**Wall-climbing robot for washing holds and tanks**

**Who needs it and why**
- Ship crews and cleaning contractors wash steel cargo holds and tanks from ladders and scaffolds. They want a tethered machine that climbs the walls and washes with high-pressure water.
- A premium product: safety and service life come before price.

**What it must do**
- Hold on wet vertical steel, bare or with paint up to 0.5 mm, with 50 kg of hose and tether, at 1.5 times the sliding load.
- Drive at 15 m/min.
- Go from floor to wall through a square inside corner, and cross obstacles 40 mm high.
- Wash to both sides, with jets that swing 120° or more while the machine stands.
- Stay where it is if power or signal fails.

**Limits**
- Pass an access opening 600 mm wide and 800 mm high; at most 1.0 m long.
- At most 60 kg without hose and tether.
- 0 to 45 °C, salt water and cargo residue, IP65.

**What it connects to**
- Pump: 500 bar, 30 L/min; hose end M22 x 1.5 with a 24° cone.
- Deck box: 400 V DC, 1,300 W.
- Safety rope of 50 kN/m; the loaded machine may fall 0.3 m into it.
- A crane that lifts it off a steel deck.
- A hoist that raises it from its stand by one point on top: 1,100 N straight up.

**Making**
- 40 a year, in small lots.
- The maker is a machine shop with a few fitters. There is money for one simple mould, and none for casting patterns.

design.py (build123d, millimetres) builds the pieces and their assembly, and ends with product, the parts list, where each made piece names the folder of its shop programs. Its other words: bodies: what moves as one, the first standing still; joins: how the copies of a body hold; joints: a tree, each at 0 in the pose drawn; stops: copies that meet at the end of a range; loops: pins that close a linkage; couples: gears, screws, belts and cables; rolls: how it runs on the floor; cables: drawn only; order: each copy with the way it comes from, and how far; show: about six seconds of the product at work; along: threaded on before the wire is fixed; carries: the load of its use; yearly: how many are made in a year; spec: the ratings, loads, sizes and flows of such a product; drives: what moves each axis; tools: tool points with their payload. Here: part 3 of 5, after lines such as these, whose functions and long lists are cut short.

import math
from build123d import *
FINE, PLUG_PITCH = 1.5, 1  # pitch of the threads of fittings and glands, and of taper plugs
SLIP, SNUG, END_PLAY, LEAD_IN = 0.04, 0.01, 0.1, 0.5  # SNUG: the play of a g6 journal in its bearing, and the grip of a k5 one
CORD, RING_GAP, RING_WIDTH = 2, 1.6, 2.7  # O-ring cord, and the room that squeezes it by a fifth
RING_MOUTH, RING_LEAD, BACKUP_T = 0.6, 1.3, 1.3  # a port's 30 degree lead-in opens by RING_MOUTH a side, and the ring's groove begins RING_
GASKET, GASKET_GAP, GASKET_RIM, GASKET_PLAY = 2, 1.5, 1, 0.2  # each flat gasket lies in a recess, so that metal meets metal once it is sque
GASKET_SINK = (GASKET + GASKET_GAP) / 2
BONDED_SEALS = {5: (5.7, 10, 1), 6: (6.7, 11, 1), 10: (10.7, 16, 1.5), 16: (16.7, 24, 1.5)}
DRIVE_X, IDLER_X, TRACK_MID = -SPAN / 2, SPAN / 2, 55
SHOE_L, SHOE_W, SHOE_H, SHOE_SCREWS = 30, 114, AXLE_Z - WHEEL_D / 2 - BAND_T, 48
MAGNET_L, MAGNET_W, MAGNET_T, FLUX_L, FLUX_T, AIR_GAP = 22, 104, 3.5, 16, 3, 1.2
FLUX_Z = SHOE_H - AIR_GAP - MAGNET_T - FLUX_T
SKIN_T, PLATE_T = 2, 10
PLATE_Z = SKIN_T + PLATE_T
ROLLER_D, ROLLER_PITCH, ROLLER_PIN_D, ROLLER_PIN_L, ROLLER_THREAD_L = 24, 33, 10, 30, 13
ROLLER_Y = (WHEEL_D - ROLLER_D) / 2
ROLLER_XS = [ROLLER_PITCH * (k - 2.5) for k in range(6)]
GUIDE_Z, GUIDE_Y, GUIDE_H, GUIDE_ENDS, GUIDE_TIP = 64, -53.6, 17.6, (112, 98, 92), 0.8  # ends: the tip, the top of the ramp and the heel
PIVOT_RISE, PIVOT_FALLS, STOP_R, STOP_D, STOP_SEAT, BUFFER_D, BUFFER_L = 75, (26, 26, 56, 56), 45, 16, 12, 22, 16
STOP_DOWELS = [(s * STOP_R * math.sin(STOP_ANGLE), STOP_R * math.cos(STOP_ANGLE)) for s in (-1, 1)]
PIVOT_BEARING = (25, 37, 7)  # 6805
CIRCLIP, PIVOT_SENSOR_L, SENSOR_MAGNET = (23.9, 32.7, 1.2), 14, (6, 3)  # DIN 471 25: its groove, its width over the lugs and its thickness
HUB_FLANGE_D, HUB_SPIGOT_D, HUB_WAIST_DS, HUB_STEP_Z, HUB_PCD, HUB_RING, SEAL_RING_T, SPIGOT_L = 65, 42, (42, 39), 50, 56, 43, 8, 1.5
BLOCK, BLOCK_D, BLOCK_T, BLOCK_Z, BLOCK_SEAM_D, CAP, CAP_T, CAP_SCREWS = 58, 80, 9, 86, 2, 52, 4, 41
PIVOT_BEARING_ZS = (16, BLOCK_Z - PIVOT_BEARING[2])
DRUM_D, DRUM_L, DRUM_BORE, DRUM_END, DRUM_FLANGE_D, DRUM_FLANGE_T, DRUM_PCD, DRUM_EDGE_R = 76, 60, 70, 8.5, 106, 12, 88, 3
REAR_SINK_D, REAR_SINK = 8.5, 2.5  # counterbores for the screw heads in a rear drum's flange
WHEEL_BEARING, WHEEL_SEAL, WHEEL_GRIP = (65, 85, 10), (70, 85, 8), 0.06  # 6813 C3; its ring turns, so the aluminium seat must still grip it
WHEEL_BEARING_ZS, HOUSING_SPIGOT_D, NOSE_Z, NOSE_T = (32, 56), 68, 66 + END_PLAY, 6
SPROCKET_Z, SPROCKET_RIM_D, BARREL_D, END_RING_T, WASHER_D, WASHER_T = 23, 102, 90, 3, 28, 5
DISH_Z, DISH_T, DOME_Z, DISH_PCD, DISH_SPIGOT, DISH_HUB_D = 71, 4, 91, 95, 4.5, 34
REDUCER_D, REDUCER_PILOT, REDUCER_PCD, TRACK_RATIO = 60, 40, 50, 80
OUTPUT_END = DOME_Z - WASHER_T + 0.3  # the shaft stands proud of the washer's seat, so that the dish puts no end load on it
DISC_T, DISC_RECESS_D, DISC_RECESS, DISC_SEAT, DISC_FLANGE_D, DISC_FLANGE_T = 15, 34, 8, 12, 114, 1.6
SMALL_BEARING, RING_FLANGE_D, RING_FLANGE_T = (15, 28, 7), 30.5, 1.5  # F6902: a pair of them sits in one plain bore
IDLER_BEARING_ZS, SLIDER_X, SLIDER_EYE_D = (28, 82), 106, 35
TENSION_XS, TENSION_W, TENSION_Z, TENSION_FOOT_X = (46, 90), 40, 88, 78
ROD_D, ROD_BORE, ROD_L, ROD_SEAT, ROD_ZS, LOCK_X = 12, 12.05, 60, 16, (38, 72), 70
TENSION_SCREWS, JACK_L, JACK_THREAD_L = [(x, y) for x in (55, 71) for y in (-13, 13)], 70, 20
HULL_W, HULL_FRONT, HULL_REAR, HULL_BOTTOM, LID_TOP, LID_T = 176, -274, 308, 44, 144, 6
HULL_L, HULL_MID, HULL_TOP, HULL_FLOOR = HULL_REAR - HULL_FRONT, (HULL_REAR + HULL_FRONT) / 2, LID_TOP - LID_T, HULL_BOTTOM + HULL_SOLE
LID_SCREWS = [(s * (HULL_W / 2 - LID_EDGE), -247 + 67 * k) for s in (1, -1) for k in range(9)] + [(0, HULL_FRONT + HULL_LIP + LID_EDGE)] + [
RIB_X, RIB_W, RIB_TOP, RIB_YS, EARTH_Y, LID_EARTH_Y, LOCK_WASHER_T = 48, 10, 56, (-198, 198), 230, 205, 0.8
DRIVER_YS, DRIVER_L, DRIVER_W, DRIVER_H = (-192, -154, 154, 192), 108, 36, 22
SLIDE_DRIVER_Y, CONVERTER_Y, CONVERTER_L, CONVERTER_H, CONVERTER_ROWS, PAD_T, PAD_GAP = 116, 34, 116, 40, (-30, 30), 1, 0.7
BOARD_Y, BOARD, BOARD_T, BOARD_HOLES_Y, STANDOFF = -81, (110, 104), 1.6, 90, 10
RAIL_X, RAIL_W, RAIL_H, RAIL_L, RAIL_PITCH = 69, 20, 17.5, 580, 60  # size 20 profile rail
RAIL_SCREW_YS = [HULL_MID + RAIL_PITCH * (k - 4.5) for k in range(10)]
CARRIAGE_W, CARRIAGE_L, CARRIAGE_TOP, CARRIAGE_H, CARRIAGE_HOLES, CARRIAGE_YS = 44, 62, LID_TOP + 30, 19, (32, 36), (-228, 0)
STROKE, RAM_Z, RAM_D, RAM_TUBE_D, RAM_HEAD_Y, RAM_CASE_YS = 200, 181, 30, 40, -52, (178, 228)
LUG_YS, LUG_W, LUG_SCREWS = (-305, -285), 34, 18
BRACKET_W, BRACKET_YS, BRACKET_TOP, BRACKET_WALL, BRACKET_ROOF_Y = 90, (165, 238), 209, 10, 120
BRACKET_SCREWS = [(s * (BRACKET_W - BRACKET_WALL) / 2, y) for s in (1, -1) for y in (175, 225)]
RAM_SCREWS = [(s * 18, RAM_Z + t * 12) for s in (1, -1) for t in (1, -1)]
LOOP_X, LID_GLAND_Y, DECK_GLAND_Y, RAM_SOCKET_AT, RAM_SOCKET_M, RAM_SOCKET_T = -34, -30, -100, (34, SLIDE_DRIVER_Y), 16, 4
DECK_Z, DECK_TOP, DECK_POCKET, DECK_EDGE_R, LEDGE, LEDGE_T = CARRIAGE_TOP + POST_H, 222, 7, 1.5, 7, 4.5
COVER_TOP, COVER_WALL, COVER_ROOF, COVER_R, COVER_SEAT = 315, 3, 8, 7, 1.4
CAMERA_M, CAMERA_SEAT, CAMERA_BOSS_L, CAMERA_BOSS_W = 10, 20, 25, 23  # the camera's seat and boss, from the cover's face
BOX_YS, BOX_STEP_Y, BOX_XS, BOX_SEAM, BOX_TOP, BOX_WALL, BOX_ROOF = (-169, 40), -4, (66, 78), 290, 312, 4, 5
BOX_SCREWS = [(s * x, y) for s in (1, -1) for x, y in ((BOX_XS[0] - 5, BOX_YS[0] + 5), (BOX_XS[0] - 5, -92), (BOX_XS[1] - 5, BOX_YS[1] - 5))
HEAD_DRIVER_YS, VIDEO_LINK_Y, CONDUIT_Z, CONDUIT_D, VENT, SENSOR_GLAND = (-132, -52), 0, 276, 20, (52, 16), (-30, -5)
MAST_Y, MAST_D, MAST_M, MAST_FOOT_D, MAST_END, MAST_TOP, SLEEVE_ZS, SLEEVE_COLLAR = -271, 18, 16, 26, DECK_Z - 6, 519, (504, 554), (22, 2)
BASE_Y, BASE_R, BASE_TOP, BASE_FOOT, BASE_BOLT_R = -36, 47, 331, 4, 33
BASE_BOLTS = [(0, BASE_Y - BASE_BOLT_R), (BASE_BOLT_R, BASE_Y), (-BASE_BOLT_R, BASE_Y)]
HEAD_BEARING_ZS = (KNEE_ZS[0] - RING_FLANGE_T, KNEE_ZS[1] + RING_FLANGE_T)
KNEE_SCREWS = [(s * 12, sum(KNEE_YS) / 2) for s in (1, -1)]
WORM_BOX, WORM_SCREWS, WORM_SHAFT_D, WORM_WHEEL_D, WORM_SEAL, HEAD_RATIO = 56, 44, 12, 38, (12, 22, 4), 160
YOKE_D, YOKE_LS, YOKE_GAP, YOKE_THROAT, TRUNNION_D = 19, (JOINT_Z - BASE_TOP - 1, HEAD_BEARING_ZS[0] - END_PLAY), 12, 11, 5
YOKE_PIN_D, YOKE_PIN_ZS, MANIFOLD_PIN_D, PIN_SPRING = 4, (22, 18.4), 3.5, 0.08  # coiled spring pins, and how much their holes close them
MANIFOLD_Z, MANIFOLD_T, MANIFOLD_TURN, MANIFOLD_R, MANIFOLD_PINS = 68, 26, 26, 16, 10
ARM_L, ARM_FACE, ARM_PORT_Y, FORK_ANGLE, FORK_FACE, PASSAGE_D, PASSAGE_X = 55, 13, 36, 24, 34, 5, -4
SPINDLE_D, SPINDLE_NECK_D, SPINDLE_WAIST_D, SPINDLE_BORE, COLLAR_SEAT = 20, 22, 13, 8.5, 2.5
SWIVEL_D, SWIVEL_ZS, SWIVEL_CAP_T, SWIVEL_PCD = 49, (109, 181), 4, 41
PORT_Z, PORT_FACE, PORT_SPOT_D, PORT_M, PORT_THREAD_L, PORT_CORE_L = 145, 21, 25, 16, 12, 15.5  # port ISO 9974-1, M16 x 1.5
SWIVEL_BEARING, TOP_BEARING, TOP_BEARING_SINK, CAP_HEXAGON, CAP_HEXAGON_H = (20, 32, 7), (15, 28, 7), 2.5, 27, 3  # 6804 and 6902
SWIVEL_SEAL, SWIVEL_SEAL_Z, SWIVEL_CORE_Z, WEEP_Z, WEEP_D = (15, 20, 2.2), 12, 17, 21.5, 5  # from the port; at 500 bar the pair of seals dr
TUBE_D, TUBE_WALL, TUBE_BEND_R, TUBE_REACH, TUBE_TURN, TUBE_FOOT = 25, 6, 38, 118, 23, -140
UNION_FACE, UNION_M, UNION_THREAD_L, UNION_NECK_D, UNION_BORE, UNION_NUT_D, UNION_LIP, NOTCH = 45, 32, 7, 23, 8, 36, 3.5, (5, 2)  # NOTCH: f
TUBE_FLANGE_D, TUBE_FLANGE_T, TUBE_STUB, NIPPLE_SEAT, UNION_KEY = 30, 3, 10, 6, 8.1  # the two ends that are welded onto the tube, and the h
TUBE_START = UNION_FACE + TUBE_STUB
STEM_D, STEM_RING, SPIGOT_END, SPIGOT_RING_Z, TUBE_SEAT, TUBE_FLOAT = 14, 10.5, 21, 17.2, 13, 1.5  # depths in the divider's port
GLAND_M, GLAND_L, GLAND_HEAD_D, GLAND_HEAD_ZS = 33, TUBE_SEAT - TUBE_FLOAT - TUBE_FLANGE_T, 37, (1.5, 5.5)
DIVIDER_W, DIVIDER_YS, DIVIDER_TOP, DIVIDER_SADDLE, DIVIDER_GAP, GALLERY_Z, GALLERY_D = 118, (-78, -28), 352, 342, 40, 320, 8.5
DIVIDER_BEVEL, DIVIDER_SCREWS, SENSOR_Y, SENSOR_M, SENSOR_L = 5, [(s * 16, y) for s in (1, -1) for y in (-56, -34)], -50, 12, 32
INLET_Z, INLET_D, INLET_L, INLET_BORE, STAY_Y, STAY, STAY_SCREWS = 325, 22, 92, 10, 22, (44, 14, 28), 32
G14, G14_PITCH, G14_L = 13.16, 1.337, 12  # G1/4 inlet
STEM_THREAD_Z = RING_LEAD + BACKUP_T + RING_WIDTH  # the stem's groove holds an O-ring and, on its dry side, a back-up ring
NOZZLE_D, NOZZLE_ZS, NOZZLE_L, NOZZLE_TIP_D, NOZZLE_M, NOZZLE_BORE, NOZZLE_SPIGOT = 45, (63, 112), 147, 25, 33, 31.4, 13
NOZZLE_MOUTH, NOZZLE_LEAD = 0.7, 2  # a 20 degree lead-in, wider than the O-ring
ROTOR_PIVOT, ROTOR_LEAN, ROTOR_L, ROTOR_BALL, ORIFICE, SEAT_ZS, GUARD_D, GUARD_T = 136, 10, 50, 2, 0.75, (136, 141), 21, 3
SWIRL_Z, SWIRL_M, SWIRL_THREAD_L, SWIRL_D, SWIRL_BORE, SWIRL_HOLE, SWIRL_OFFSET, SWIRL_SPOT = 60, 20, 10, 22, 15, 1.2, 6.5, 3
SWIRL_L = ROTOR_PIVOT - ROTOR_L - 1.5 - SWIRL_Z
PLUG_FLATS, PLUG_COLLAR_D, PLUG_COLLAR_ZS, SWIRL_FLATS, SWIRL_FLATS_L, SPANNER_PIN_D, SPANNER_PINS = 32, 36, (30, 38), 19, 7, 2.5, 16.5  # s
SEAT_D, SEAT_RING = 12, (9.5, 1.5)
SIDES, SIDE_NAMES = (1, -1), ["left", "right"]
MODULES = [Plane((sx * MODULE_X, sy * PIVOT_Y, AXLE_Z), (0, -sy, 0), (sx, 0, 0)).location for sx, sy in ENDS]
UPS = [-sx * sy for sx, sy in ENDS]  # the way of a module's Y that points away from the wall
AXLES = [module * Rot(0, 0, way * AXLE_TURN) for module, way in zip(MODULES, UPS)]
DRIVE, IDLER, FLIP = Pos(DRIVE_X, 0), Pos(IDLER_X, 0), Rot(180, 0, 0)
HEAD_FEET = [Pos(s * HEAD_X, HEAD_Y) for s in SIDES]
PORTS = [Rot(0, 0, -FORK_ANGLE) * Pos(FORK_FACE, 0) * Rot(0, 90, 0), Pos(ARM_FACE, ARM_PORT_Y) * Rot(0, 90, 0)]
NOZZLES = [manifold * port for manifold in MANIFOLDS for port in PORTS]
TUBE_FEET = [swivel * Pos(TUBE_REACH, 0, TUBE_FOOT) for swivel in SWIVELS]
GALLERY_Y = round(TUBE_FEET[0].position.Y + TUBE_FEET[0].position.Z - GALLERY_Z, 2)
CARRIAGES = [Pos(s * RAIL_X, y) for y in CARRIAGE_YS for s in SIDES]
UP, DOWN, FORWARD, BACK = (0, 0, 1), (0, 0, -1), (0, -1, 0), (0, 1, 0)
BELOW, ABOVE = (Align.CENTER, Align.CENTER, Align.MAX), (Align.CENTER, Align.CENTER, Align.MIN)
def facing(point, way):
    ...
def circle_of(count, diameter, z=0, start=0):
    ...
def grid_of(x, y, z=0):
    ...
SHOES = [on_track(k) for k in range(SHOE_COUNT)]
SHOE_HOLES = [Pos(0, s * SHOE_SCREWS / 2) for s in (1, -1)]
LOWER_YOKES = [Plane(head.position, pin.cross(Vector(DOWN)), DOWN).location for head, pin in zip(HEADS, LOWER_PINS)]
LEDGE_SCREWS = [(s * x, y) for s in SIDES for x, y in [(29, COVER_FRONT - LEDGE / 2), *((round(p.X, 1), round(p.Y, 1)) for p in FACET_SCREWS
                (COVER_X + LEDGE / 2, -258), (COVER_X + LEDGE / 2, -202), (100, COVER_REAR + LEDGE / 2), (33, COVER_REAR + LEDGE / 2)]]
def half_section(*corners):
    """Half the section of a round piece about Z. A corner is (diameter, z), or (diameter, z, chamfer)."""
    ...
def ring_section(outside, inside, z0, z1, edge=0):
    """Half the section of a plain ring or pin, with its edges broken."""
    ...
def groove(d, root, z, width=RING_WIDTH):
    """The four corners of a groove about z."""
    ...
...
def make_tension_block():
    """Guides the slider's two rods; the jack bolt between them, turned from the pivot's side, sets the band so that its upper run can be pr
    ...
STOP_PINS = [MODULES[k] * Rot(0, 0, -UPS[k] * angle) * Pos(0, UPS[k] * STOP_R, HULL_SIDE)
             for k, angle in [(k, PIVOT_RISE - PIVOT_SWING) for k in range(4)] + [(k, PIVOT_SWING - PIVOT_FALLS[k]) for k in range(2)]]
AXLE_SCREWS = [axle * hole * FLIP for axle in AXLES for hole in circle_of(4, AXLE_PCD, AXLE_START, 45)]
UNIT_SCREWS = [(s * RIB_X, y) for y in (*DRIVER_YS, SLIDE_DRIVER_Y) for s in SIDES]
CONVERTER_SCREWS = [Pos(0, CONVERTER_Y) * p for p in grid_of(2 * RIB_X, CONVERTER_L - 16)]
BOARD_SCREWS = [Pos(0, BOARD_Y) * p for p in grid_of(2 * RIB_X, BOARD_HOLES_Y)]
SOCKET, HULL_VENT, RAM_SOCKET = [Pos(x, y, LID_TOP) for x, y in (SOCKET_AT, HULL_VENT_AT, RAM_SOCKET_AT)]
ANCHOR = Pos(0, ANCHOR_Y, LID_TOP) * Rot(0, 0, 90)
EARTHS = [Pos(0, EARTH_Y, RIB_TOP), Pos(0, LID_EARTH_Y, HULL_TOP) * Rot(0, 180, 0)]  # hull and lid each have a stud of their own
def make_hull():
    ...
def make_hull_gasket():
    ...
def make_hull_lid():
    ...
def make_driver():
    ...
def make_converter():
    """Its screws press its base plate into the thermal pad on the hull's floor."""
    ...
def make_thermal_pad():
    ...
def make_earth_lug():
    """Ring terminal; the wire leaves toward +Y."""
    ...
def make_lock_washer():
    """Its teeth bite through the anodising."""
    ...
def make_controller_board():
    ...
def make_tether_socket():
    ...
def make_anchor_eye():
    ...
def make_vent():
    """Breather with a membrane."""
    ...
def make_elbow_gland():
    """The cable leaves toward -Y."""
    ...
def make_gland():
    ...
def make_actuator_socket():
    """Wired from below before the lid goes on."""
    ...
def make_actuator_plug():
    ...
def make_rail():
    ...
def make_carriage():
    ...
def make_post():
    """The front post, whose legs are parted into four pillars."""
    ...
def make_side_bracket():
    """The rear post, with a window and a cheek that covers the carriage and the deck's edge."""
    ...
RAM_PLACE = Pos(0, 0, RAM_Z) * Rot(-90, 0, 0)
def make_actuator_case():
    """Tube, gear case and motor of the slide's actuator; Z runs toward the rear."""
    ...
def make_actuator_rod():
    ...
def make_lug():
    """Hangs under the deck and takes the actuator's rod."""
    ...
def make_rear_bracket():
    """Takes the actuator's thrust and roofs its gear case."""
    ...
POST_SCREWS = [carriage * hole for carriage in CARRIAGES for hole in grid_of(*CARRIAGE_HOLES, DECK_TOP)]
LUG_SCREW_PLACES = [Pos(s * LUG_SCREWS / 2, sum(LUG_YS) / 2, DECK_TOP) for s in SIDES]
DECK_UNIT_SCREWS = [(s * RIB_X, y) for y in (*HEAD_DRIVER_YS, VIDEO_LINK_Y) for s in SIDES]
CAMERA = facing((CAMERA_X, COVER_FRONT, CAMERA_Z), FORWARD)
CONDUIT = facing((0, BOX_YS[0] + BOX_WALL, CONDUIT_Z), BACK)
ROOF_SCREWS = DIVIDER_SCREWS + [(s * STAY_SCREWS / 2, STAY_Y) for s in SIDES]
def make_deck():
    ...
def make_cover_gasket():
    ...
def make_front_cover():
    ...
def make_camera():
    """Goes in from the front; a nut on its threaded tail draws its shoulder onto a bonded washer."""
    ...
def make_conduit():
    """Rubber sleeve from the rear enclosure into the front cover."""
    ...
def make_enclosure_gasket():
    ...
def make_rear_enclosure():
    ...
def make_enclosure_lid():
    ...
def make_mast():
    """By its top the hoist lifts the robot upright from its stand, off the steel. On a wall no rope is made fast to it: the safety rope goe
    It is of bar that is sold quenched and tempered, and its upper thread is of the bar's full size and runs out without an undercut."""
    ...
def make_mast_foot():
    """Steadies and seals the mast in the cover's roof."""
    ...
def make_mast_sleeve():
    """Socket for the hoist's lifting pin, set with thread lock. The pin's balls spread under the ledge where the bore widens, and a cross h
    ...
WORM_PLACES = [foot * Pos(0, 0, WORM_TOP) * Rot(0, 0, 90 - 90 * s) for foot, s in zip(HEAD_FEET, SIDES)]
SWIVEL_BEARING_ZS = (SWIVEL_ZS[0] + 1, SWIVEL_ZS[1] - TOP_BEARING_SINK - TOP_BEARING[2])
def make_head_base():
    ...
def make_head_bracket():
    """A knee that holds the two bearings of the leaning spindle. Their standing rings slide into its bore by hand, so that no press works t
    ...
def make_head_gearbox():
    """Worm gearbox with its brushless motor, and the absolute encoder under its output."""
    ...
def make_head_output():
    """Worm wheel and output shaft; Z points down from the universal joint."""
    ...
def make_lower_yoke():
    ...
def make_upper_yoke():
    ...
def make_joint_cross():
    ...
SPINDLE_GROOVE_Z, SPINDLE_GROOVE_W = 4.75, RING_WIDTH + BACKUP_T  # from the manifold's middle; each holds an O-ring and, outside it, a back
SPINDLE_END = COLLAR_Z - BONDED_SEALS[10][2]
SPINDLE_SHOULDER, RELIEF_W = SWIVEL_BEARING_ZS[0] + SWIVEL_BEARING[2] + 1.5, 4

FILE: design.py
def make_spindle():
    """Turns the manifold and leads the water down to it from the swivel. The two tracks of the swivel's seals are induction hardened, and ground in the plunge to Ra 0.2."""
    d, journal, top, small, neck = SPINDLE_D, SPINDLE_D - SNUG, TOP_BEARING[0] - SNUG, SMALL_BEARING[0], MANIFOLD_Z + MANIFOLD_T / 2
    (z0, z1), shoulder = HEAD_BEARING_ZS, SPINDLE_SHOULDER
    below, above = [groove(d, SPINDLE_D - 2 * RING_GAP, MANIFOLD_Z - s * SPINDLE_GROOVE_Z, SPINDLE_GROOVE_W) for s in SIDES]
    with BuildPart() as part:
        revolve(half_section((0, YOKE_THROAT + 3), (WORM_SHAFT_D, YOKE_THROAT + 3, LEAD_IN), (WORM_SHAFT_D, z0), (small - SNUG, z0, LEAD_IN), (small - SNUG, z1 - 8), (small + SNUG, z1 - 7),
                             (small + SNUG, z1), (d, z1, LEAD_IN), *below, *groove(d, 15, MANIFOLD_Z, 4), *above, (d, neck), (SPINDLE_NECK_D, neck), (SPINDLE_NECK_D, SWIVEL_BEARING_ZS[0]),
                             (journal, SWIVEL_BEARING_ZS[0]), (journal, shoulder, LEAD_IN), *groove(top, top - 0.6, shoulder + RELIEF_W / 2, RELIEF_W)[1:],
                             (top, PORT_Z - 4, LEAD_IN), (SPINDLE_WAIST_D, PORT_Z - 4), (SPINDLE_WAIST_D, PORT_Z + 4),
                             (top, PORT_Z + 4, LEAD_IN), (top, SWIVEL_BEARING_ZS[1] - 2), (top + 2 * SNUG, SWIVEL_BEARING_ZS[1] - 1), (top + 2 * SNUG, SPINDLE_END, LEAD_IN), (10, SPINDLE_END),
                             (10, SWIVEL_ZS[1] - 15), (SPINDLE_BORE, SWIVEL_ZS[1] - 15), (SPINDLE_BORE, MANIFOLD_Z - 3), (0, MANIFOLD_Z - 3)), Axis.Z)
        for z, hole in ((YOKE_PIN_ZS[1], YOKE_PIN_D), (MANIFOLD_Z - MANIFOLD_PINS, MANIFOLD_PIN_D), (MANIFOLD_Z, 4), (PORT_Z, 5)):
            with Locations((0, 0, z)):
                Cylinder(hole / 2, SPINDLE_NECK_D, rotation=(0, 90, 0), mode=Mode.SUBTRACT)
    return part.part


MANIFOLD_PLUG = facing((PASSAGE_X, ARM_L, 0), BACK)


def make_manifold():
    """The same piece serves both heads, turned over. It is electropolished, which rounds the edges of the cross holes that the spindle's O-rings pass."""
    facets = (180, 180 + MANIFOLD_TURN, 270 - FORK_ANGLE, 270 - FORK_ANGLE)  # the way that each flat of its back faces; the pin enters the middle one
    back = [tuple((Rot(0, 0, (a + b) / 2) * Pos(MANIFOLD_R / math.cos(math.radians(b - a) / 2), 0)).position)[:2] for a, b in zip(facets, facets[1:])]
    with BuildSketch() as outline:
        Polygon((-MANIFOLD_R, ARM_L), *back, (ARM_FACE, 0), (ARM_FACE, ARM_L), align=None)
        Rectangle(FORK_FACE, 2 * MANIFOLD_R, -FORK_ANGLE, align=(Align.MIN, Align.CENTER))
    with BuildPart() as part:
        with BuildSketch():
            add(blended(outline.sketch, 5.5))
        extrude(amount=MANIFOLD_T / 2, both=True)
        with Locations(Pos(0, 0, MANIFOLD_T / 2), FLIP * Pos(0, 0, MANIFOLD_T / 2)):
            seating(SPINDLE_D + SLIP, MANIFOLD_T)
        with Locations(*PORTS):
            ring_port(STEM_THREAD_Z)
            bore(G14, G14_L + 1)
            bore(11.8, G14_L + 4)
        with Locations(PORTS[0]):
            bore(PASSAGE_D, FORK_FACE)
        with Locations(MANIFOLD_PLUG):
            tapped(8, 8.5, PLUG_PITCH)  # its tap drill stops short of the port
            bore(PASSAGE_D, ARM_L)
        with Locations(*[Rot(0, 0, MANIFOLD_TURN) * facing((-MANIFOLD_R, 0, s * MANIFOLD_PINS), (-1, 0, 0)) for s in SIDES]):  # right through, so that the pin can be driven out
            bore(MANIFOLD_PIN_D, 3 * MANIFOLD_R)
    return part.part


SWIVEL_PORT, UNION = [facing((x, 0, PORT_Z), (1, 0, 0)) for x in (PORT_FACE, UNION_FACE)]
UNION_SHOULDER, STEM_RELIEF = PORT_FACE + BONDED_SEALS[PORT_M][2] - UNION_FACE, STEM_D - 2 * RING_GAP


def make_swivel_body():
    """What seeps past a seal leaves by a weep hole before it reaches the bearing, and shows that the seal is worn."""
    (z0, z1), (seat, width), top, core = SWIVEL_ZS, seat_of(SWIVEL_BEARING), seat_of(TOP_BEARING)[0], SWIVEL_SEAL[0] + 0.1
    above, below = [PORT_Z + s * SWIVEL_CORE_Z for s in SIDES]
    seals = [corner for s in SIDES for corner in groove(core, SWIVEL_SEAL[1], PORT_Z + s * SWIVEL_SEAL_Z, SWIVEL_SEAL[2])[::-1]]
    with BuildPart() as part:
        revolve(half_section((seat, z0, LEAD_IN), (SWIVEL_D, z0, 1), (SWIVEL_D, z1), (top, z1, LEAD_IN), (top, SWIVEL_BEARING_ZS[1]), (top - 3, SWIVEL_BEARING_ZS[1]), (top - 3, above),
                             (core, above, LEAD_IN), *seals, (core, below, LEAD_IN), (seat - 3, below), (seat - 3, SWIVEL_BEARING_ZS[0] + width), (seat, SWIVEL_BEARING_ZS[0] + width)), Axis.Z)
        with Locations(SWIVEL_PORT):
            Cylinder(PORT_SPOT_D / 2, 5, align=ABOVE, mode=Mode.SUBTRACT)
            bore(PORT_M, PORT_THREAD_L)
            bore(PORT_M - FINE, PORT_CORE_L)
        with Locations(*[facing((SWIVEL_D / 2, 0, PORT_Z + s * WEEP_Z), (1, 0, 0)) for s in SIDES]):
            bore(WEEP_D, SWIVEL_D / 2)
        with Locations(*circle_of(6, SWIVEL_PCD, z1, 30)):
            tapped(3, 7)
    return part.part


def make_swivel_seal():
    """Filled PTFE glide ring on its O-ring."""
    d, outside, width = SWIVEL_SEAL
    with BuildPart() as part:
        revolve(ring_section(outside, d - 0.4, 0.1 - width / 2, width / 2 - 0.1, 0.3), Axis.Z)
    return part.part


def make_swivel_cap():
    """Its spigot holds the top bearing down."""
    hole, spigot, top = SPINDLE_NECK_D + 0.4, TOP_BEARING[1] - 0.2, SWIVEL_CAP_T + CAP_HEXAGON_H
    with BuildPart() as part:
        revolve(half_section((hole, -TOP_BEARING_SINK, 0.3), (spigot, -TOP_BEARING_SINK, 0.3), (spigot, 0), (SWIVEL_D, 0), (SWIVEL_D, SWIVEL_CAP_T, LEAD_IN), (CAP_HEXAGON + 4.5, SWIVEL_CAP_T),
                             (CAP_HEXAGON + 4.5, top), (hole, top, LEAD_IN)), Axis.Z)
        with BuildSketch(Plane.XY.offset(SWIVEL_CAP_T)):
            Circle(SWIVEL_D / 2)
            RegularPolygon(CAP_HEXAGON / 2, 6, major_radius=False, mode=Mode.SUBTRACT)
        extrude(amount=CAP_HEXAGON_H, mode=Mode.SUBTRACT)
        with Locations(*circle_of(6, SWIVEL_PCD, SWIVEL_CAP_T, 30)):
            countersunk(3, SWIVEL_CAP_T)
    return part.part


def make_spindle_collar():
    """Keeps the swivel on the spindle, with a skirt that reaches past the bonded washer to the top bearing; its screw plugs the spindle's bore."""
    with BuildPart() as part:
        revolve(half_section((10.2, 0), (16.4, 0), (16.4, -TOP_BEARING_SINK), (SPINDLE_NECK_D, -TOP_BEARING_SINK, 0.3), (SPINDLE_NECK_D, 7), (20, 7), (20, 12, 0.8),
                             (16.4, 12), (16.4, COLLAR_SEAT), (10.2, COLLAR_SEAT)), Axis.Z)
    return part.part


def make_tube_union():
    """Stud of the flat-face union, to ISO 9974; Z counts from its sealing face. A hexagon key in its bore screws it onto its bonded washer."""
    z, end, relief, rebate = UNION_SHOULDER, UNION_SHOULDER - PORT_THREAD_L, PORT_M - 2.3, STEM_RING + 2 * CORD
    with BuildPart() as part:
        revolve(half_section((UNION_BORE, end), (PORT_M, end, 1), (PORT_M, z - 2.5), (relief, z - 2.5), (relief, z), (UNION_NECK_D, z), (UNION_NECK_D, -UNION_THREAD_L),
                             (UNION_M, -UNION_THREAD_L), (UNION_M, 0, 1), (rebate, 0), (rebate, -RING_GAP), (UNION_BORE, -RING_GAP)), Axis.Z)
        with BuildSketch():
            RegularPolygon(UNION_KEY / 2, 6, major_radius=False)
        extrude(amount=end, mode=Mode.SUBTRACT)
    return part.part

def make_union_nipple():
    """Butt-welded onto the tube's upper end, behind the nut."""
    with BuildPart() as part:
        revolve(half_section((UNION_BORE, 0), (TUBE_FLANGE_D, 0, 0.3), (TUBE_FLANGE_D, TUBE_FLANGE_T), (TUBE_D, TUBE_FLANGE_T), (TUBE_D, TUBE_STUB), (TUBE_D - 2 * TUBE_WALL, TUBE_STUB),
                             (TUBE_D - 2 * TUBE_WALL, NIPPLE_SEAT), (UNION_BORE, NIPPLE_SEAT)), Axis.Z)
    return part.part


def make_union_nut():
    """Draws the nipple flat onto the stud and its O-ring. With both nuts undone, the enclosure's lid lifts off with its divider and tubes."""
    hole, top, relief = TUBE_D + 0.3, TUBE_FLANGE_T + UNION_LIP, UNION_M + 0.4
    with BuildPart() as part:
        revolve(half_section((UNION_M, -UNION_THREAD_L), (UNION_NUT_D, -UNION_THREAD_L, 0.3), (UNION_NUT_D, top, LEAD_IN), (hole, top, 0.3), (hole, TUBE_FLANGE_T), (relief, TUBE_FLANGE_T),
                             (relief, 0), (UNION_M, 0)), Axis.Z)
        with BuildSketch(Plane.XY.offset(top)):
            add(hook_notches(UNION_NUT_D))
        extrude(amount=1 - UNION_LIP, mode=Mode.SUBTRACT)
    return part.part


def make_tube_gland():
    """Is run down by hand onto the collar, wherever that stands, and set with thread lock. It takes the water's thrust of 7.7 kN, and clamps nothing."""
    hole, (z0, z1) = TUBE_D + 0.2, GLAND_HEAD_ZS
    with BuildPart() as part:
        revolve(half_section((hole, -GLAND_L, 0.3), (GLAND_M, -GLAND_L, 0.8), (GLAND_M, z0 - 2), (GLAND_M - 2, z0 - 2), (GLAND_M - 2, z0), (GLAND_HEAD_D, z0), (GLAND_HEAD_D, z1, LEAD_IN), (hole, z1, 0.3)), Axis.Z)
        with BuildSketch(Plane.XY.offset(z0)):
            add(hook_notches(GLAND_HEAD_D))
        extrude(amount=z1 - z0, mode=Mode.SUBTRACT)
    return part.part


def make_tube_collar():
    """Butt-welded onto the tube's lower end, behind the gland. Its spigot slides 1 each way and turns in the divider, so that the tube puts no load on the swivel."""
    spigot, under, inside = STEM_D - SLIP, -GLAND_L - TUBE_FLANGE_T, TUBE_D - 2 * TUBE_WALL
    with BuildPart() as part:
        revolve(half_section((UNION_BORE, -SPIGOT_END), (spigot, -SPIGOT_END, 0.3), *groove(spigot, STEM_RELIEF, -SPIGOT_RING_Z, RING_WIDTH + BACKUP_T), (spigot, under), (TUBE_FLANGE_D, under, 0.3),
                             (TUBE_FLANGE_D, -GLAND_L), (TUBE_D, -GLAND_L), (TUBE_D, TUBE_STUB), (inside, TUBE_STUB), (inside, 0), (UNION_BORE, 0)), Axis.Z)
    return part.part


def make_feed_tube():
    """Is trimmed and tacked to its two ends on its own robot, which takes up the scatter of the bend and of both stacks, and then welded on the bench."""
    with BuildPart() as part:
        with BuildLine(Plane.XZ) as way:
            FilletPolyline((TUBE_START, PORT_Z), (TUBE_REACH, PORT_Z), (TUBE_REACH, TUBE_FOOT + TUBE_STUB), radius=TUBE_BEND_R)
        with BuildSketch(Plane((TUBE_START, 0, PORT_Z), z_dir=(1, 0, 0))):
            Circle(TUBE_D / 2)
            Circle(TUBE_D / 2 - TUBE_WALL, mode=Mode.SUBTRACT)
        sweep(path=way.line)
    return part.part


INLET, SENSOR = facing((0, DIVIDER_YS[1], INLET_Z), BACK), Pos(0, SENSOR_Y, DIVIDER_SADDLE)
GALLERY_PLUG = facing((-DIVIDER_W / 2, GALLERY_Y, GALLERY_Z), (-1, 0, 0))


def make_divider():
    """Shares the inlet's water between the two feed tubes. No water passage opens toward the enclosure under it."""
    (y0, y1), foot = DIVIDER_YS, TUBE_FEET[0].position
    slope = foot.Z - foot.Y
    with BuildPart() as part:
        with BuildSketch(Plane.YZ):
            Polygon((y0, BOX_TOP), (y1, BOX_TOP), (y1, DIVIDER_TOP - 16), (y1 - 16, DIVIDER_TOP), (DIVIDER_TOP - slope, DIVIDER_TOP), (y0, y0 + slope), align=None)
        extrude(amount=DIVIDER_W / 2, both=True)
        with BuildSketch(Plane.XY.offset(BOX_TOP)):
            with Locations((0, y0)):
                RectangleRounded(DIVIDER_GAP, 32, 5.5)
            with Locations(*[(s * DIVIDER_W / 2, y0) for s in SIDES]):
                RegularPolygon(DIVIDER_BEVEL, 4)
        extrude(amount=DIVIDER_TOP - BOX_TOP, mode=Mode.SUBTRACT)
        with Locations(SENSOR):
            Box(DIVIDER_GAP, 100, 30, align=ABOVE, mode=Mode.SUBTRACT)
            bore(SENSOR_M, 10)
            bore(SENSOR_M - FINE, DIVIDER_SADDLE - INLET_Z - 1)
        with Locations(INLET):
            bore(16, 12)
            bore(16 - FINE, 15)
            bore(INLET_BORE, y1 - SENSOR_Y + 2)
        with Locations(*TUBE_FEET):
            bore(GLAND_M, TUBE_SEAT - 2 * FINE)
            bore(GLAND_M - FINE, TUBE_SEAT)
            with Locations((0, 0, -TUBE_SEAT)):  # the gallery crosses its floor
                ring_port(SPIGOT_END + TUBE_FLOAT - TUBE_SEAT)
        with Locations(GALLERY_PLUG):
            tapped(10, 10, PLUG_PITCH)
            bore(GALLERY_D, DIVIDER_W / 2 + round(foot.X) + STEM_D / 2 + 2)
        with Locations(*[Pos(x, y, BOX_TOP) * FLIP for x, y in DIVIDER_SCREWS]):
            tapped(5, 8.5)
    return part.part


def make_water_inlet():
    """Straight line strainer that reaches past the enclosure; the hose screws onto its M22 x 1.5 end, with a 24 degree cone."""
    with BuildPart() as part:
        revolve(half_section((INLET_BORE, -11), (16, -11, LEAD_IN), (16, 0), (INLET_D, 0), (INLET_D, INLET_L, 1), (14, INLET_L), (INLET_BORE + 1, INLET_L - 7), (INLET_BORE, INLET_L - 7)), Axis.Z)
        flats(19, 14, 28)
    return part.part


def make_inlet_stay():
    """Takes the pull of the hose off the inlet's thread."""
    with BuildPart() as part:
        with BuildSketch():
            RectangleRounded(*STAY[:2], 2)
        extrude(amount=STAY[2])
        with Locations(facing((0, STAY[1] / 2, INLET_Z - BOX_TOP), BACK)):
            bore(INLET_D + 0.2, STAY[1])
        with Locations(*[Pos(s * STAY_SCREWS / 2, 0) * FLIP for s in SIDES]):
            tapped(5, 12)
    return part.part


def make_pressure_sensor():
    with BuildPart() as part:
        revolve(half_section((0, -9), (SENSOR_M, -9, LEAD_IN), (SENSOR_M, 0), (17, 0), (17, SENSOR_L, 1), (0, SENSOR_L)), Axis.Z)
        flats(14, SENSOR_L - 16, SENSOR_L - 6)
    return part.part


# ---- Rotor nozzle
NOZZLE_SEAL_D, NOZZLE_THREAD_Z = NOZZLE_M + 1, NOZZLE_LEAD + BACKUP_T + RING_WIDTH


def nozzle_spigot(z, way):
    """From a shoulder at z: the land that fills the lead-in, the groove for back-up ring and O-ring, and the thread."""
    land, relief = NOZZLE_SEAL_D - SLIP, NOZZLE_SEAL_D - 2 * RING_GAP
    corners = (land, 0), (land, NOZZLE_LEAD), (relief, NOZZLE_LEAD), (relief, NOZZLE_THREAD_Z), (NOZZLE_M, NOZZLE_THREAD_Z), (NOZZLE_M, NOZZLE_SPIGOT, 1), (25, NOZZLE_SPIGOT)
    return [(d, z + way * along, *edge) for d, along, *edge in corners]


def make_nozzle_plug():
    """Stem and inlet plug."""
    z, land, (z0, z1) = NOZZLE_ZS[0], STEM_D - SLIP, PLUG_COLLAR_ZS
    with BuildPart() as part:
        revolve(half_section((6.8, -G14_L), (G14, -G14_L, 1), (G14, -STEM_THREAD_Z), (STEM_RELIEF, -STEM_THREAD_Z), (STEM_RELIEF, -RING_LEAD), (land, -RING_LEAD), (land, 0),
                             (18, 0), (18, 10), (21, 10, LEAD_IN), (21, z0), (PLUG_COLLAR_D, z0, 1), (PLUG_COLLAR_D, z1), (34, z1), (34, 41), (NOZZLE_D, z), *nozzle_spigot(z, 1),
                             (25, SWIRL_Z), (6.8, SWIRL_Z)), Axis.Z)
        with Locations((0, 0, SWIRL_Z)):
            tapped(SWIRL_M, SWIRL_THREAD_L + 2.5, FINE)
        flats(PLUG_FLATS, z0, z1)
    return part.part


def make_swirl_insert():
    """A cup whose two tangential holes set the water whirling, which carries the rotor round; its end keeps the rotor at its seat."""
    with BuildPart() as part:
        revolve(half_section((SWIRL_BORE, -SWIRL_THREAD_L), (SWIRL_M, -SWIRL_THREAD_L, 1), (SWIRL_M, -2.5), (SWIRL_M - 2.2, -2.5), (SWIRL_M - 2.2, 0), (SWIRL_D, 0), (SWIRL_D, SWIRL_L, 1),
                             (0, SWIRL_L), (0, SWIRL_L - 3.5), (SWIRL_BORE, SWIRL_L - 3.5)), Axis.Z)
        with Locations(*[facing((s * SWIRL_D / 2, s * SWIRL_OFFSET, SWIRL_L - 5.5), (s, 0, 0)) for s in SIDES]):
            bore(SWIRL_SPOT, 3.7)
            bore(SWIRL_HOLE, SWIRL_D / 2)
        flats(SWIRL_FLATS, SWIRL_L - SWIRL_FLATS_L, SWIRL_L)
    return part.part


def make_nozzle_body():
    (z0, z1), thread = NOZZLE_ZS, NOZZLE_SPIGOT + 1
    mouth = (NOZZLE_D, 0), (NOZZLE_SEAL_D + 2 * NOZZLE_MOUTH, 0), (NOZZLE_SEAL_D, NOZZLE_LEAD), (NOZZLE_SEAL_D, NOZZLE_THREAD_Z), (NOZZLE_M, NOZZLE_THREAD_Z), (NOZZLE_M, thread), (NOZZLE_BORE, thread)
    with BuildPart() as part:
        revolve(half_section(*[(d, z1 - depth) for d, depth in mouth], *[(d, z0 + depth) for d, depth in mouth[::-1]]), Axis.Z)
    return part.part


def make_nozzle_cone():
    z = NOZZLE_ZS[1]
    with BuildPart() as part:
        revolve(half_section(*nozzle_spigot(z, -1)[::-1], (NOZZLE_D, z), (NOZZLE_TIP_D, NOZZLE_L, LEAD_IN),
                             (GUARD_D, NOZZLE_L), (GUARD_D, NOZZLE_L - GUARD_T), (6, NOZZLE_L - GUARD_T), (6, SEAT_ZS[1]), (SEAT_D, SEAT_ZS[1]), (SEAT_D, SEAT_ZS[0] - 1), (25, z + 10)), Axis.Z)
        with Locations(*circle_of(2, SPANNER_PINS, NOZZLE_L - GUARD_T)):  # for a pin spanner, through the guard
            bore(SPANNER_PIN_D, 2.5)
    return part.part


def make_nozzle_seat():
    """Carbide seat; the rotor's ball end rolls in its cone. Its O-ring seals and holds it, so that it is pushed out when worn."""
    (z0, z1), d = SEAT_ZS, SEAT_D - SLIP
    with BuildPart() as part:
        revolve(half_section((5.7, z0), (d, z0), *groove(d, SEAT_D - 1.6 * SEAT_RING[1], (z0 + z1) / 2, 2), (d, z1, 0.3), (4, z1), (2, z0 + 1.85)), Axis.Z)
    return part.part


def make_tip_guard():
    with BuildPart() as part:
        revolve(half_section((6, 0), (GUARD_D - SLIP, 0, 0.3), (GUARD_D - SLIP, GUARD_T - 0.5), (6, GUARD_T - 0.5)), Axis.Z)
        with Locations(*circle_of(2, SPANNER_PINS, GUARD_T)):
            bore(SPANNER_PIN_D, GUARD_T)
    return part.part


def make_nozzle_rotor():
    """A tube with the orifice in its carbide ball end; the collar rolls round the chamber's wall."""
    lean = math.radians(ROTOR_LEAN)
    collar = round((NOZZLE_BORE / 2 - 0.05 - (ROTOR_L - 1) * math.sin(lean)) / math.cos(lean), 1)
    with BuildPart() as part:
        with BuildSketch(Plane.XZ):
            with BuildLine():
                tip = CenterArc((0, 0), ROTOR_BALL - 0.02, 0, 70)
                Polyline(tip @ 1, (ORIFICE / 2, (tip @ 1).Y), (ORIFICE / 2, -2), (2, -3), (2, -ROTOR_L), (collar - 1, -ROTOR_L), (collar, 1 - ROTOR_L), (collar, 8 - ROTOR_L), (4, 12 - ROTOR_L), (4, -10), (3, -3), tip @ 0)
            make_face()
        revolve(axis=Axis.Z)
    return part.part


# ---- Places of copies
def each(frames, *places):
    return [frame * place for frame in frames for place in places]


def up(z):
    return Pos(0, 0, z)


DRIVES, IDLERS, TRACK = each(MODULES, DRIVE), each(MODULES, IDLER), each(MODULES, *SHOES)
UPRIGHT = [module * Rot(0, 0, 90 - 90 * way) for module, way in zip(MODULES, UPS)]
ROLLERS = [module * Pos(x, -way * ROLLER_Y, GUIDE_Z) for module, way in zip(MODULES, UPS) for x in ROLLER_XS]
DISCS = each(IDLERS, up(DISC_FACE) * FLIP, up(DISC_FACE - SHOE_W))
ALONG_X = Rot(0, 90, 0)
JETS = each(NOZZLES, up(ROTOR_PIVOT) * Rot(ROTOR_LEAN, 0, 0))
NOZZLE_GROOVES = each(NOZZLES, up(NOZZLE_ZS[0] + NOZZLE_LEAD), up(NOZZLE_ZS[1] - NOZZLE_LEAD) * FLIP)  # from the dry wall, where the back-up ring lies, toward the water
BRACKET_SCREW_PLACES = [Pos(x, y, LID_TOP - LID_T) * FLIP for x, y in BRACKET_SCREWS]
ROOF_SCREW_PLACES = [Pos(x, y, BOX_TOP - BOX_ROOF) * FLIP for x, y in ROOF_SCREWS]
DRUM_SCREWS = each(DRIVES[:2], *circle_of(8, DRUM_PCD, -DRUM_FLANGE_T)) + each(DRIVES[2:], *circle_of(8, DRUM_PCD, REAR_SINK - DRUM_FLANGE_T))
DRUM_PLUGS, CAMERA_WASHER = each(DRIVES, up(2.5 - DRUM_L) * FLIP), CAMERA * up(-CAMERA_SEAT)
HUB_RING_ZS = (-RING_GAP / 2, PLATE_Z + RING_GAP / 2, BLOCK_Z - RING_GAP / 2)  # against the skin, the side plate and the cap
SEALED = {m: up(size[2]) for m, size in BONDED_SEALS.items()}  # a screw's head on its bonded seal

if __name__ == "__main__":
    shoe, flux_plate, magnet, band, shoe_screw = make_shoe(), make_flux_plate(), make_magnet(), make_track_band(), screw("ISO10642", 3, 10)
    side_plate, mirrored_plate, skin, roller, bush, roller_pin = make_side_plate(), make_mirrored_side_plate(), make_skin(), make_roller(), make_roller_bush(), make_roller_pin()
    axle, guide, buffer, seal_ring, hub, cap, washer = make_pivot_axle(), make_track_guide(), make_buffer(), make_seal_ring(), make_pivot_hub(), make_pivot_cap(), make_end_washer()
    drum, rear_drum, housing, retainer, sprocket, dish, end_ring = make_drum(), make_rear_drum(), make_drive_housing(), make_retainer(), make_sprocket(), make_sprocket_dish(), make_end_ring()
    stator, rotor, brake, encoder, reducer, output = make_track_stator(), make_track_rotor(), make_track_brake(), make_track_encoder(), make_track_reducer(), make_track_output()
    disc, idler_axle, slider, tension_block = make_idler_disc(), make_idler_axle(), make_idler_slider(), make_tension_block()
    driver, rail, carriage, post, side_bracket, elbow_gland, box_gasket = make_driver(), make_rail(), make_carriage(), make_post(), make_side_bracket(), make_elbow_gland(), make_enclosure_gasket()
    base, knee, worm_box, worm_output, lower_yoke, cross, upper_yoke = make_head_base(), make_head_bracket(), make_head_gearbox(), make_head_output(), make_lower_yoke(), make_joint_cross(), make_upper_yoke()
    spindle, manifold, swivel, swivel_seal, swivel_cap, collar = make_spindle(), make_manifold(), make_swivel_body(), make_swivel_seal(), make_swivel_cap(), make_spindle_collar()
    union, tube, tube_gland, tube_collar, swirl = make_tube_union(), make_feed_tube(), make_tube_gland(), make_tube_collar(), make_swirl_insert()
    nipple, union_nut, strip, earth_lug, lock_washer = make_union_nipple(), make_union_nut(), make_skin_strip(), make_earth_lug(), make_lock_washer()
    spacer, grommet, circlip, pivot_sensor, sensor_magnet = make_bearing_spacer(), make_axle_grommet(), make_circlip(), make_pivot_sensor(), plain_ring(0, *SENSOR_MAGNET)
    plug, barrel, cone, seat, guard, jet_rotor = make_nozzle_plug(), make_nozzle_body(), make_nozzle_cone(), make_nozzle_seat(), make_tip_guard(), make_nozzle_rotor()
    inner = {size: inner_ring(*size) for size in (PIVOT_BEARING, WHEEL_BEARING, SMALL_BEARING, SWIVEL_BEARING)}
    outer = {size: (flanged_ring if size == SMALL_BEARING else outer_ring)(*size) for size in inner}
    top_inner, top_outer = inner_ring(*TOP_BEARING), outer_ring(*TOP_BEARING)
    ring = {size: o_ring(size) for size in (STEM_RING, MAST_D, 16.5, 23.5, 24.5, 30.5, 32.5, HUB_RING, DRUM_RING, 81)}
    socket_head = {size: screw("ISO4762", *size) for size in ((3, 8), (4, 6), (4, 8), (4, 25), (5, 12), (5, 16), (5, 20), (5, 55), (6, 20), (6, 22), (8, 16), (10, 16))}
    button = {size: screw("ISO7380", *size) for size in ((3, 12), (4, 12), (4, 16), (4, 30), (5, 30), (6, 8))}
    sunk = {size: screw("ISO10642", *size) for size in ((3, 10), (4, 16), (4, 20), (5, 20), (5, 25), (6, 16), (10, 35))}
    bonded = {m: plain_ring(*size) for m, size in BONDED_SEALS.items()}
    wheel_seal, worm_seal, seat_ring = lip_seal(*WHEEL_SEAL), lip_seal(*WORM_SEAL), o_ring(*SEAT_RING)
    backup_ring, stem_backup = plain_ring(SPINDLE_D - 2 * RING_GAP, SPINDLE_D + SLIP, BACKUP_T), plain_ring(STEM_RELIEF, STEM_D, BACKUP_T)
    nozzle_backup = plain_ring(NOZZLE_SEAL_D - 2 * RING_GAP, NOZZLE_SEAL_D, BACKUP_T)
    rod, stop_pin, stop_dowel, yoke_pin, manifold_pin = pin(ROD_D, ROD_L), pin(STOP_D, 30), pin(STOP_D, 26), pin(YOKE_PIN_D + PIN_SPRING, 18), pin(MANIFOLD_PIN_D + PIN_SPRING, 2 * MANIFOLD_R)
    jack_bolt, jack_nut, thin_nut, standoff = hexagon(13, 5.3, shank=(8, JACK_L)), hexagon(13, 4, 8), hexagon(16, 5, 10), hexagon(5.5, STANDOFF, 3, (3, 6))
    lock_screw, passage_plug, skin_bolt = screw("ISO4026", 6, 8), screw("ISO4026", 8, 8), hexagon(10, 4, shank=(6, 12))
    assembly = Compound(children=[
        Location() * make_hull(),  # Hull-1
        up(HULL_TOP - GASKET_SINK) * make_hull_gasket(),  # Hull gasket-1
        Location() * make_hull_lid(),  # Hull lid-1
        *[Pos(x, y, LID_TOP) * button[4, 16] for x, y in LID_SCREWS],  # Lid screw
        *[Pos(0, y, RIB_TOP) * driver for y in DRIVER_YS],  # Track driver
        Pos(0, SLIDE_DRIVER_Y, RIB_TOP) * driver,  # Slide driver-1
        Pos(0, CONVERTER_Y, RIB_TOP) * make_converter(),  # Converter-1
        Pos(0, CONVERTER_Y, HULL_FLOOR + PAD_GAP / 2) * make_thermal_pad(),  # Thermal pad-1
        *[p * up(RIB_TOP + 2) * socket_head[4, 8] for p in [Pos(x, y) for x, y in UNIT_SCREWS] + CONVERTER_SCREWS],  # Unit screw with thread lock
        *[p * up(2) * socket_head[4, 8] for p in EARTHS],  # Earth screw
        *[p * up(LOCK_WASHER_T) * earth_lug for p in EARTHS],  # Earth lug
        *[p * lock_washer for p in EARTHS],  # Lock washer
        *[p * up(RIB_TOP) * standoff for p in BOARD_SCREWS],  # Standoff
        Pos(0, BOARD_Y, RIB_TOP + STANDOFF) * make_controller_board(),  # Controller board-1
        *[p * up(RIB_TOP + STANDOFF + BOARD_T) * socket_head[3, 8] for p in BOARD_SCREWS],  # Board screw
        SOCKET * make_tether_socket(),  # Tether socket-1
        HULL_VENT * make_vent(),  # Vent-1
        Pos(*VENT, BOX_TOP) * make_vent(),  # Vent-2
        ANCHOR * make_anchor_eye(),  # Anchor eye-1
        *[p * axle for p in AXLES],  # Pivot axle
        *[p * up(AXLE_START) * grommet for p in AXLES],  # Axle grommet
        *[p * ring[23.5] for p in each(MODULES, up(AXLE_SEAL_ZS[0]))],  # Spigot O ring
        *[p * ring[32.5] for p in each(MODULES, up(AXLE_SEAL_ZS[1]))],  # Pivot O ring
        *[p * SEALED[6] * socket_head[6, 22] for p in AXLE_SCREWS],  # Axle screw
        *[p * up(-STOP_SEAT) * stop_pin for p in STOP_PINS],  # Stop pin
        *[p * up(0.3) * buffer for p in STOP_PINS],  # Buffer
        *[p * side_plate for p, way in zip(MODULES, UPS) if way > 0],  # Side plate
        *[p * mirrored_plate for p, way in zip(MODULES, UPS) if way < 0],  # Mirrored side plate
        *[p * up(SKIN_T / 2) * Rot(90 - 90 * way, 0, 0) * skin for p, way in zip(MODULES, UPS)],  # Skin
        *[p * up(SKIN_T / 2) * Rot(90 - 90 * way, 0, 0) * strip for p, way in zip(MODULES, UPS)],  # Skin strip
        *[p * Pos(x, way * y) * FLIP * skin_bolt for p, way in zip(MODULES, UPS) for x, y in SKIN_BOLTS],  # Skin bolt
        *[p * Pos(x, way * y, PLATE_Z) * FLIP * stop_dowel for p, way in zip(MODULES, UPS) for x, y in STOP_DOWELS],  # Stop dowel
        *[p * hub for p in MODULES],  # Pivot hub
        *[p * up(-SEAL_RING_T) * seal_ring for p in MODULES],  # Seal ring
        *[p * ring[HUB_RING] for p in each(MODULES, *map(up, HUB_RING_ZS))],  # Hub O ring
        *[p * FLIP * button[5, 30] for p in each(MODULES, *circle_of(4, HUB_PCD, -SEAL_RING_T))],  # Hub screw
        *[p * inner[PIVOT_BEARING] for p in each(MODULES, *map(up, PIVOT_BEARING_ZS))],  # Pivot bearing inner
        *[p * outer[PIVOT_BEARING] for p in each(MODULES, *map(up, PIVOT_BEARING_ZS))],  # Pivot bearing outer
        *[p * up(CIRCLIP_Z) * circlip for p in MODULES],  # Circlip
        *[p * up(AXLE_END) * pivot_sensor for p in MODULES],  # Pivot sensor
        *[p * up(BLOCK_Z + CAP_ROOM) * sensor_magnet for p in MODULES],  # Sensor magnet
        *[p * up(BLOCK_Z) * cap for p in MODULES],  # Pivot cap
        *[p * button[4, 12] for p in each(MODULES, *grid_of(CAP_SCREWS, CAP_SCREWS, BLOCK_Z + CAP_T))],  # Cap screw
        *[p * drum for p in DRIVES[:2]],  # Drum
        *[p * rear_drum for p in DRIVES[2:]],  # Rear drum
        *[p * up(-CORD / 2 + 0.2) * ring[DRUM_RING] for p in DRIVES],  # Drum O ring
        *[p * FLIP * button[4, 30] for p in DRUM_SCREWS],  # Drum screw
        *[p * SEALED[6] * button[6, 8] for p in DRUM_PLUGS],  # Drum plug
        *[p * housing for p in DRIVES],  # Drive housing
        *[p * up(PLATE_Z + RING_GAP / 2) * ring[DRUM_RING] for p in DRIVES],  # Housing O ring
        *[p * stator for p in DRIVES],  # Track motor stator
        *[p * rotor for p in DRIVES],  # Track motor rotor
        *[p * brake for p in DRIVES],  # Track brake
        *[p * encoder for p in DRIVES],  # Track encoder
        *[p * reducer for p in DRIVES],  # Track reducer
        *[p * output for p in DRIVES],  # Track reducer output
        *[p * up(NOSE_Z) * retainer for p in DRIVES],  # Retainer
        *[p * sunk[5, 20] for p in each(DRIVES, *circle_of(8, REDUCER_PCD, NOSE_Z + 4))],  # Reducer screw
        *[p * sprocket for p in DRIVES],  # Sprocket
        *[p * spacer for p in DRIVES],  # Bearing spacer
        *[p * inner[WHEEL_BEARING] for p in each(DRIVES, *map(up, WHEEL_BEARING_ZS))],  # Sprocket bearing inner

        *[p * outer[WHEEL_BEARING] for p in each(DRIVES, *map(up, WHEEL_BEARING_ZS))],  # Sprocket bearing outer
        *[p * up(SPROCKET_Z + WHEEL_SEAL[2]) * FLIP * wheel_seal for p in DRIVES],  # Sprocket seal
        *[p * dish for p in DRIVES],  # Sprocket dish
        *[p * up(DISH_Z - RING_WIDTH / 2) * ring[81] for p in DRIVES],  # Dish O ring
        *[p * up(OUTPUT_END) * washer for p in DRIVES],  # End washer
        *[p * up(OUTPUT_END + WASHER_T / 2) * ring[24.5] for p in DRIVES],  # Washer O ring
        *[p * up(OUTPUT_END + WASHER_T) * sunk[6, 16] for p in DRIVES],  # End screw
        *[p * up(DISH_Z + DISH_T) * end_ring for p in DRIVES],  # End ring
        *[p * up(DISH_Z + DISH_T + END_RING_T) * button[4, 16] for p in each(DRIVES, *DISH_SCREWS)],  # Dish screw
        *[p * tension_block for p in MODULES],  # Tension block
        *[p * Pos(x, y, SKIN_T) * FLIP * sunk[5, 20] for p in MODULES for x, y in TENSION_SCREWS],  # Tension block screw
        *[p * Pos(SLIDER_X - JACK_L, 0, TRACK_MID) * ALONG_X * FLIP * jack_bolt for p in MODULES],  # Jack bolt
        *[p * Pos(TENSION_XS[0], 0, TRACK_MID) * ALONG_X * FLIP * jack_nut for p in MODULES],  # Jack nut
        *[p * Pos(LOCK_X, 0, ROD_ZS[1] + ROD_D / 2 + 8) * lock_screw for p in MODULES],  # Lock screw
        *[p * slider for p in MODULES],  # Idler slider
        *[p * Pos(SLIDER_X + ROD_SEAT - ROD_L, 0, z) * ALONG_X * rod for p in MODULES for z in ROD_ZS],  # Guide rod
        *[p * inner[SMALL_BEARING] for p in each(IDLERS, up(IDLER_BEARING_ZS[0]), up(IDLER_BEARING_ZS[1]) * FLIP)],  # Idler bearing inner
        *[p * outer[SMALL_BEARING] for p in each(IDLERS, up(IDLER_BEARING_ZS[0]), up(IDLER_BEARING_ZS[1]) * FLIP)],  # Idler bearing outer
        *[p * up(TRACK_MID - IDLER_AXLE_L / 2) * idler_axle for p in IDLERS],  # Idler axle
        *[p * disc for p in DISCS],  # Idler disc
        *[p * up(DISC_RECESS) * FLIP * socket_head[8, 16] for p in DISCS],  # Disc screw with thread lock
        *[p * guide for p in UPRIGHT],  # Track guide
        *[p * up(SKIN_T - GUIDE_Z) * FLIP * sunk[5, 20] for p in ROLLERS],  # Track guide screw
        *[p * roller_pin for p in ROLLERS],  # Roller pin
        *[p * up(1 + END_PLAY) * roller for p in ROLLERS],  # Roller
        *[p * bush for p in each(ROLLERS, up(1 + END_PLAY), up(ROLLER_PIN_L - 1 - END_PLAY) * FLIP)],  # Roller bush
        *[p * band for p in MODULES],  # Track band
        *[p * shoe for p in TRACK],  # Shoe
        *[p * up(FLUX_Z) * flux_plate for p in TRACK],  # Flux plate
        *[p * up(FLUX_Z + FLUX_T) * Rot(0, 0, 180 * k) * magnet for k, p in enumerate(TRACK)],  # Magnet
        *[p * up(SHOE_H - AIR_GAP - 0.6) * shoe_screw for p in each(TRACK, *SHOE_HOLES)],  # Shoe screw
        *[Pos(s * RAIL_X, HULL_MID, LID_TOP) * rail for s in SIDES],  # Rail
        *[Pos(s * RAIL_X, y, LID_TOP + RAIL_H - 7.5) * socket_head[5, 16] for s in SIDES for y in RAIL_SCREW_YS],  # Rail screw
        *[p * up(LID_TOP) * carriage for p in CARRIAGES],  # Carriage
        *[p * up(CARRIAGE_TOP) * post for p in CARRIAGES[:2]],  # Post
        *[p * up(CARRIAGE_TOP) * Rot(0, 0, 90 - 90 * s) * side_bracket for p, s in zip(CARRIAGES[2:], SIDES)],  # Side bracket
        *[p * bonded[5] for p in POST_SCREWS + BRACKET_SCREW_PLACES + ROOF_SCREW_PLACES],  # Bonded washer M5
        *[p * SEALED[5] * socket_head[5, 55] for p in POST_SCREWS],  # Post screw
        Location() * make_rear_bracket(),  # Rear bracket-1
        *[p * SEALED[5] * socket_head[5, 16] for p in BRACKET_SCREW_PLACES],  # Bracket screw
        RAM_PLACE * make_actuator_case(),  # Slide actuator-1
        RAM_PLACE * make_actuator_rod(),  # Slide actuator rod-1
        *[facing((x, BRACKET_YS[1], z), BACK) * socket_head[5, 20] for x, z in RAM_SCREWS],  # Actuator screw
        Location() * make_lug(),  # Lug-1
        *[p * bonded[6] for p in LUG_SCREW_PLACES + AXLE_SCREWS + DRUM_PLUGS],  # Bonded washer M6
        *[p * SEALED[6] * socket_head[6, 20] for p in LUG_SCREW_PLACES],  # Lug screw
        facing((0, LUG_YS[0], RAM_Z), FORWARD) * sunk[10, 35],  # Rod screw-1
        Pos(LOOP_X, LID_GLAND_Y, LID_TOP) * elbow_gland,  # Elbow gland-1
        Pos(LOOP_X, DECK_GLAND_Y, DECK_Z) * Rot(0, 180, 0) * elbow_gland,  # Elbow gland-2
        RAM_SOCKET * make_actuator_socket(),  # Actuator socket-1
        RAM_SOCKET * up(RAM_SOCKET_T) * make_actuator_plug(),  # Actuator plug-1
        Location() * make_deck(),  # Deck-1
        up(DECK_TOP + GASKET_GAP - GASKET_SINK) * make_cover_gasket(),  # Cover gasket-1
        Location() * make_front_cover(),  # Front cover-1
        *[Pos(x, y, DECK_TOP + LEDGE_T) * button[3, 12] for x, y in LEDGE_SCREWS],  # Cover screw
        CAMERA * make_camera(),  # Camera-1
        CAMERA * up(-CAMERA_BOSS_L) * FLIP * thin_nut,  # Camera nut-1
        *[up(z - GASKET_SINK) * box_gasket for z in (DECK_TOP + GASKET_GAP, BOX_SEAM)],  # Enclosure gasket
        Location() * make_rear_enclosure(),  # Rear enclosure-1
        *[Pos(x, y, DECK_Z) * FLIP * sunk[4, 20] for x, y in BOX_SCREWS],  # Enclosure screw
        CONDUIT * make_conduit(),  # Conduit-1
        *[Pos(0, y, DECK_TOP) * driver for y in HEAD_DRIVER_YS],  # Head driver
        Pos(0, VIDEO_LINK_Y, DECK_TOP) * driver,  # Video link-1
        *[Pos(x, y, DECK_TOP + 2) * socket_head[4, 6] for x, y in DECK_UNIT_SCREWS],  # Deck screw with thread lock
        Location() * make_enclosure_lid(),  # Enclosure lid-1
        *[Pos(x, y, BOX_TOP - 5) * socket_head[4, 25] for x, y in BOX_SCREWS],  # Enclosure lid screw
        Pos(*SENSOR_GLAND, BOX_TOP) * make_gland(),  # Gland-1
        Location() * make_divider(),  # Divider-1
        *[p * SEALED[5] * socket_head[5, 12] for p in ROOF_SCREW_PLACES[:4]],  # Divider screw
        INLET * make_water_inlet(),  # Water inlet-1
        Pos(0, STAY_Y, BOX_TOP) * make_inlet_stay(),  # Inlet stay-1
        *[p * SEALED[5] * socket_head[5, 16] for p in ROOF_SCREW_PLACES[4:]],  # Stay screw
        GALLERY_PLUG * screw("ISO4026", 10, 8),  # Gallery plug-1
        SENSOR * make_pressure_sensor(),  # Pressure sensor-1
        Pos(0, MAST_Y) * make_mast(),  # Mast-1
        Pos(0, MAST_Y, DECK_Z) * FLIP * hexagon(22, 5, MAST_M),  # Mast nut-1
        Pos(0, MAST_Y, COVER_TOP) * make_mast_foot(),  # Mast foot-1
        Pos(0, MAST_Y, COVER_TOP + 2) * ring[MAST_D],  # Mast O ring-1
        Pos(0, MAST_Y) * make_mast_sleeve(),  # Mast sleeve-1
        *[p * worm_box for p in WORM_PLACES],  # Head gearmotor
        *[p * worm_output for p in LOWER_YOKES],  # Head gearmotor output
        *[p * sunk[4, 16] for p in each(HEAD_FEET, *grid_of(WORM_SCREWS, WORM_SCREWS, COVER_TOP))],  # Gearmotor screw
        *[p * up(COVER_TOP - SPIGOT_L - END_PLAY) * FLIP * worm_seal for p in HEAD_FEET],  # Head shaft seal
        *[p * base for p in HEAD_FEET],  # Head base
        *[p * Pos(x, y, BASE_TOP) * socket_head[6, 22] for p in HEAD_FEET for x, y in BASE_BOLTS],  # Base bolt
        *[p * knee for p in HEAD_FEET],  # Head bracket
        *[p * Pos(x, y, COVER_TOP + BASE_FOOT) * FLIP * sunk[5, 25] for p in HEAD_FEET for x, y in KNEE_SCREWS],  # Head bracket screw
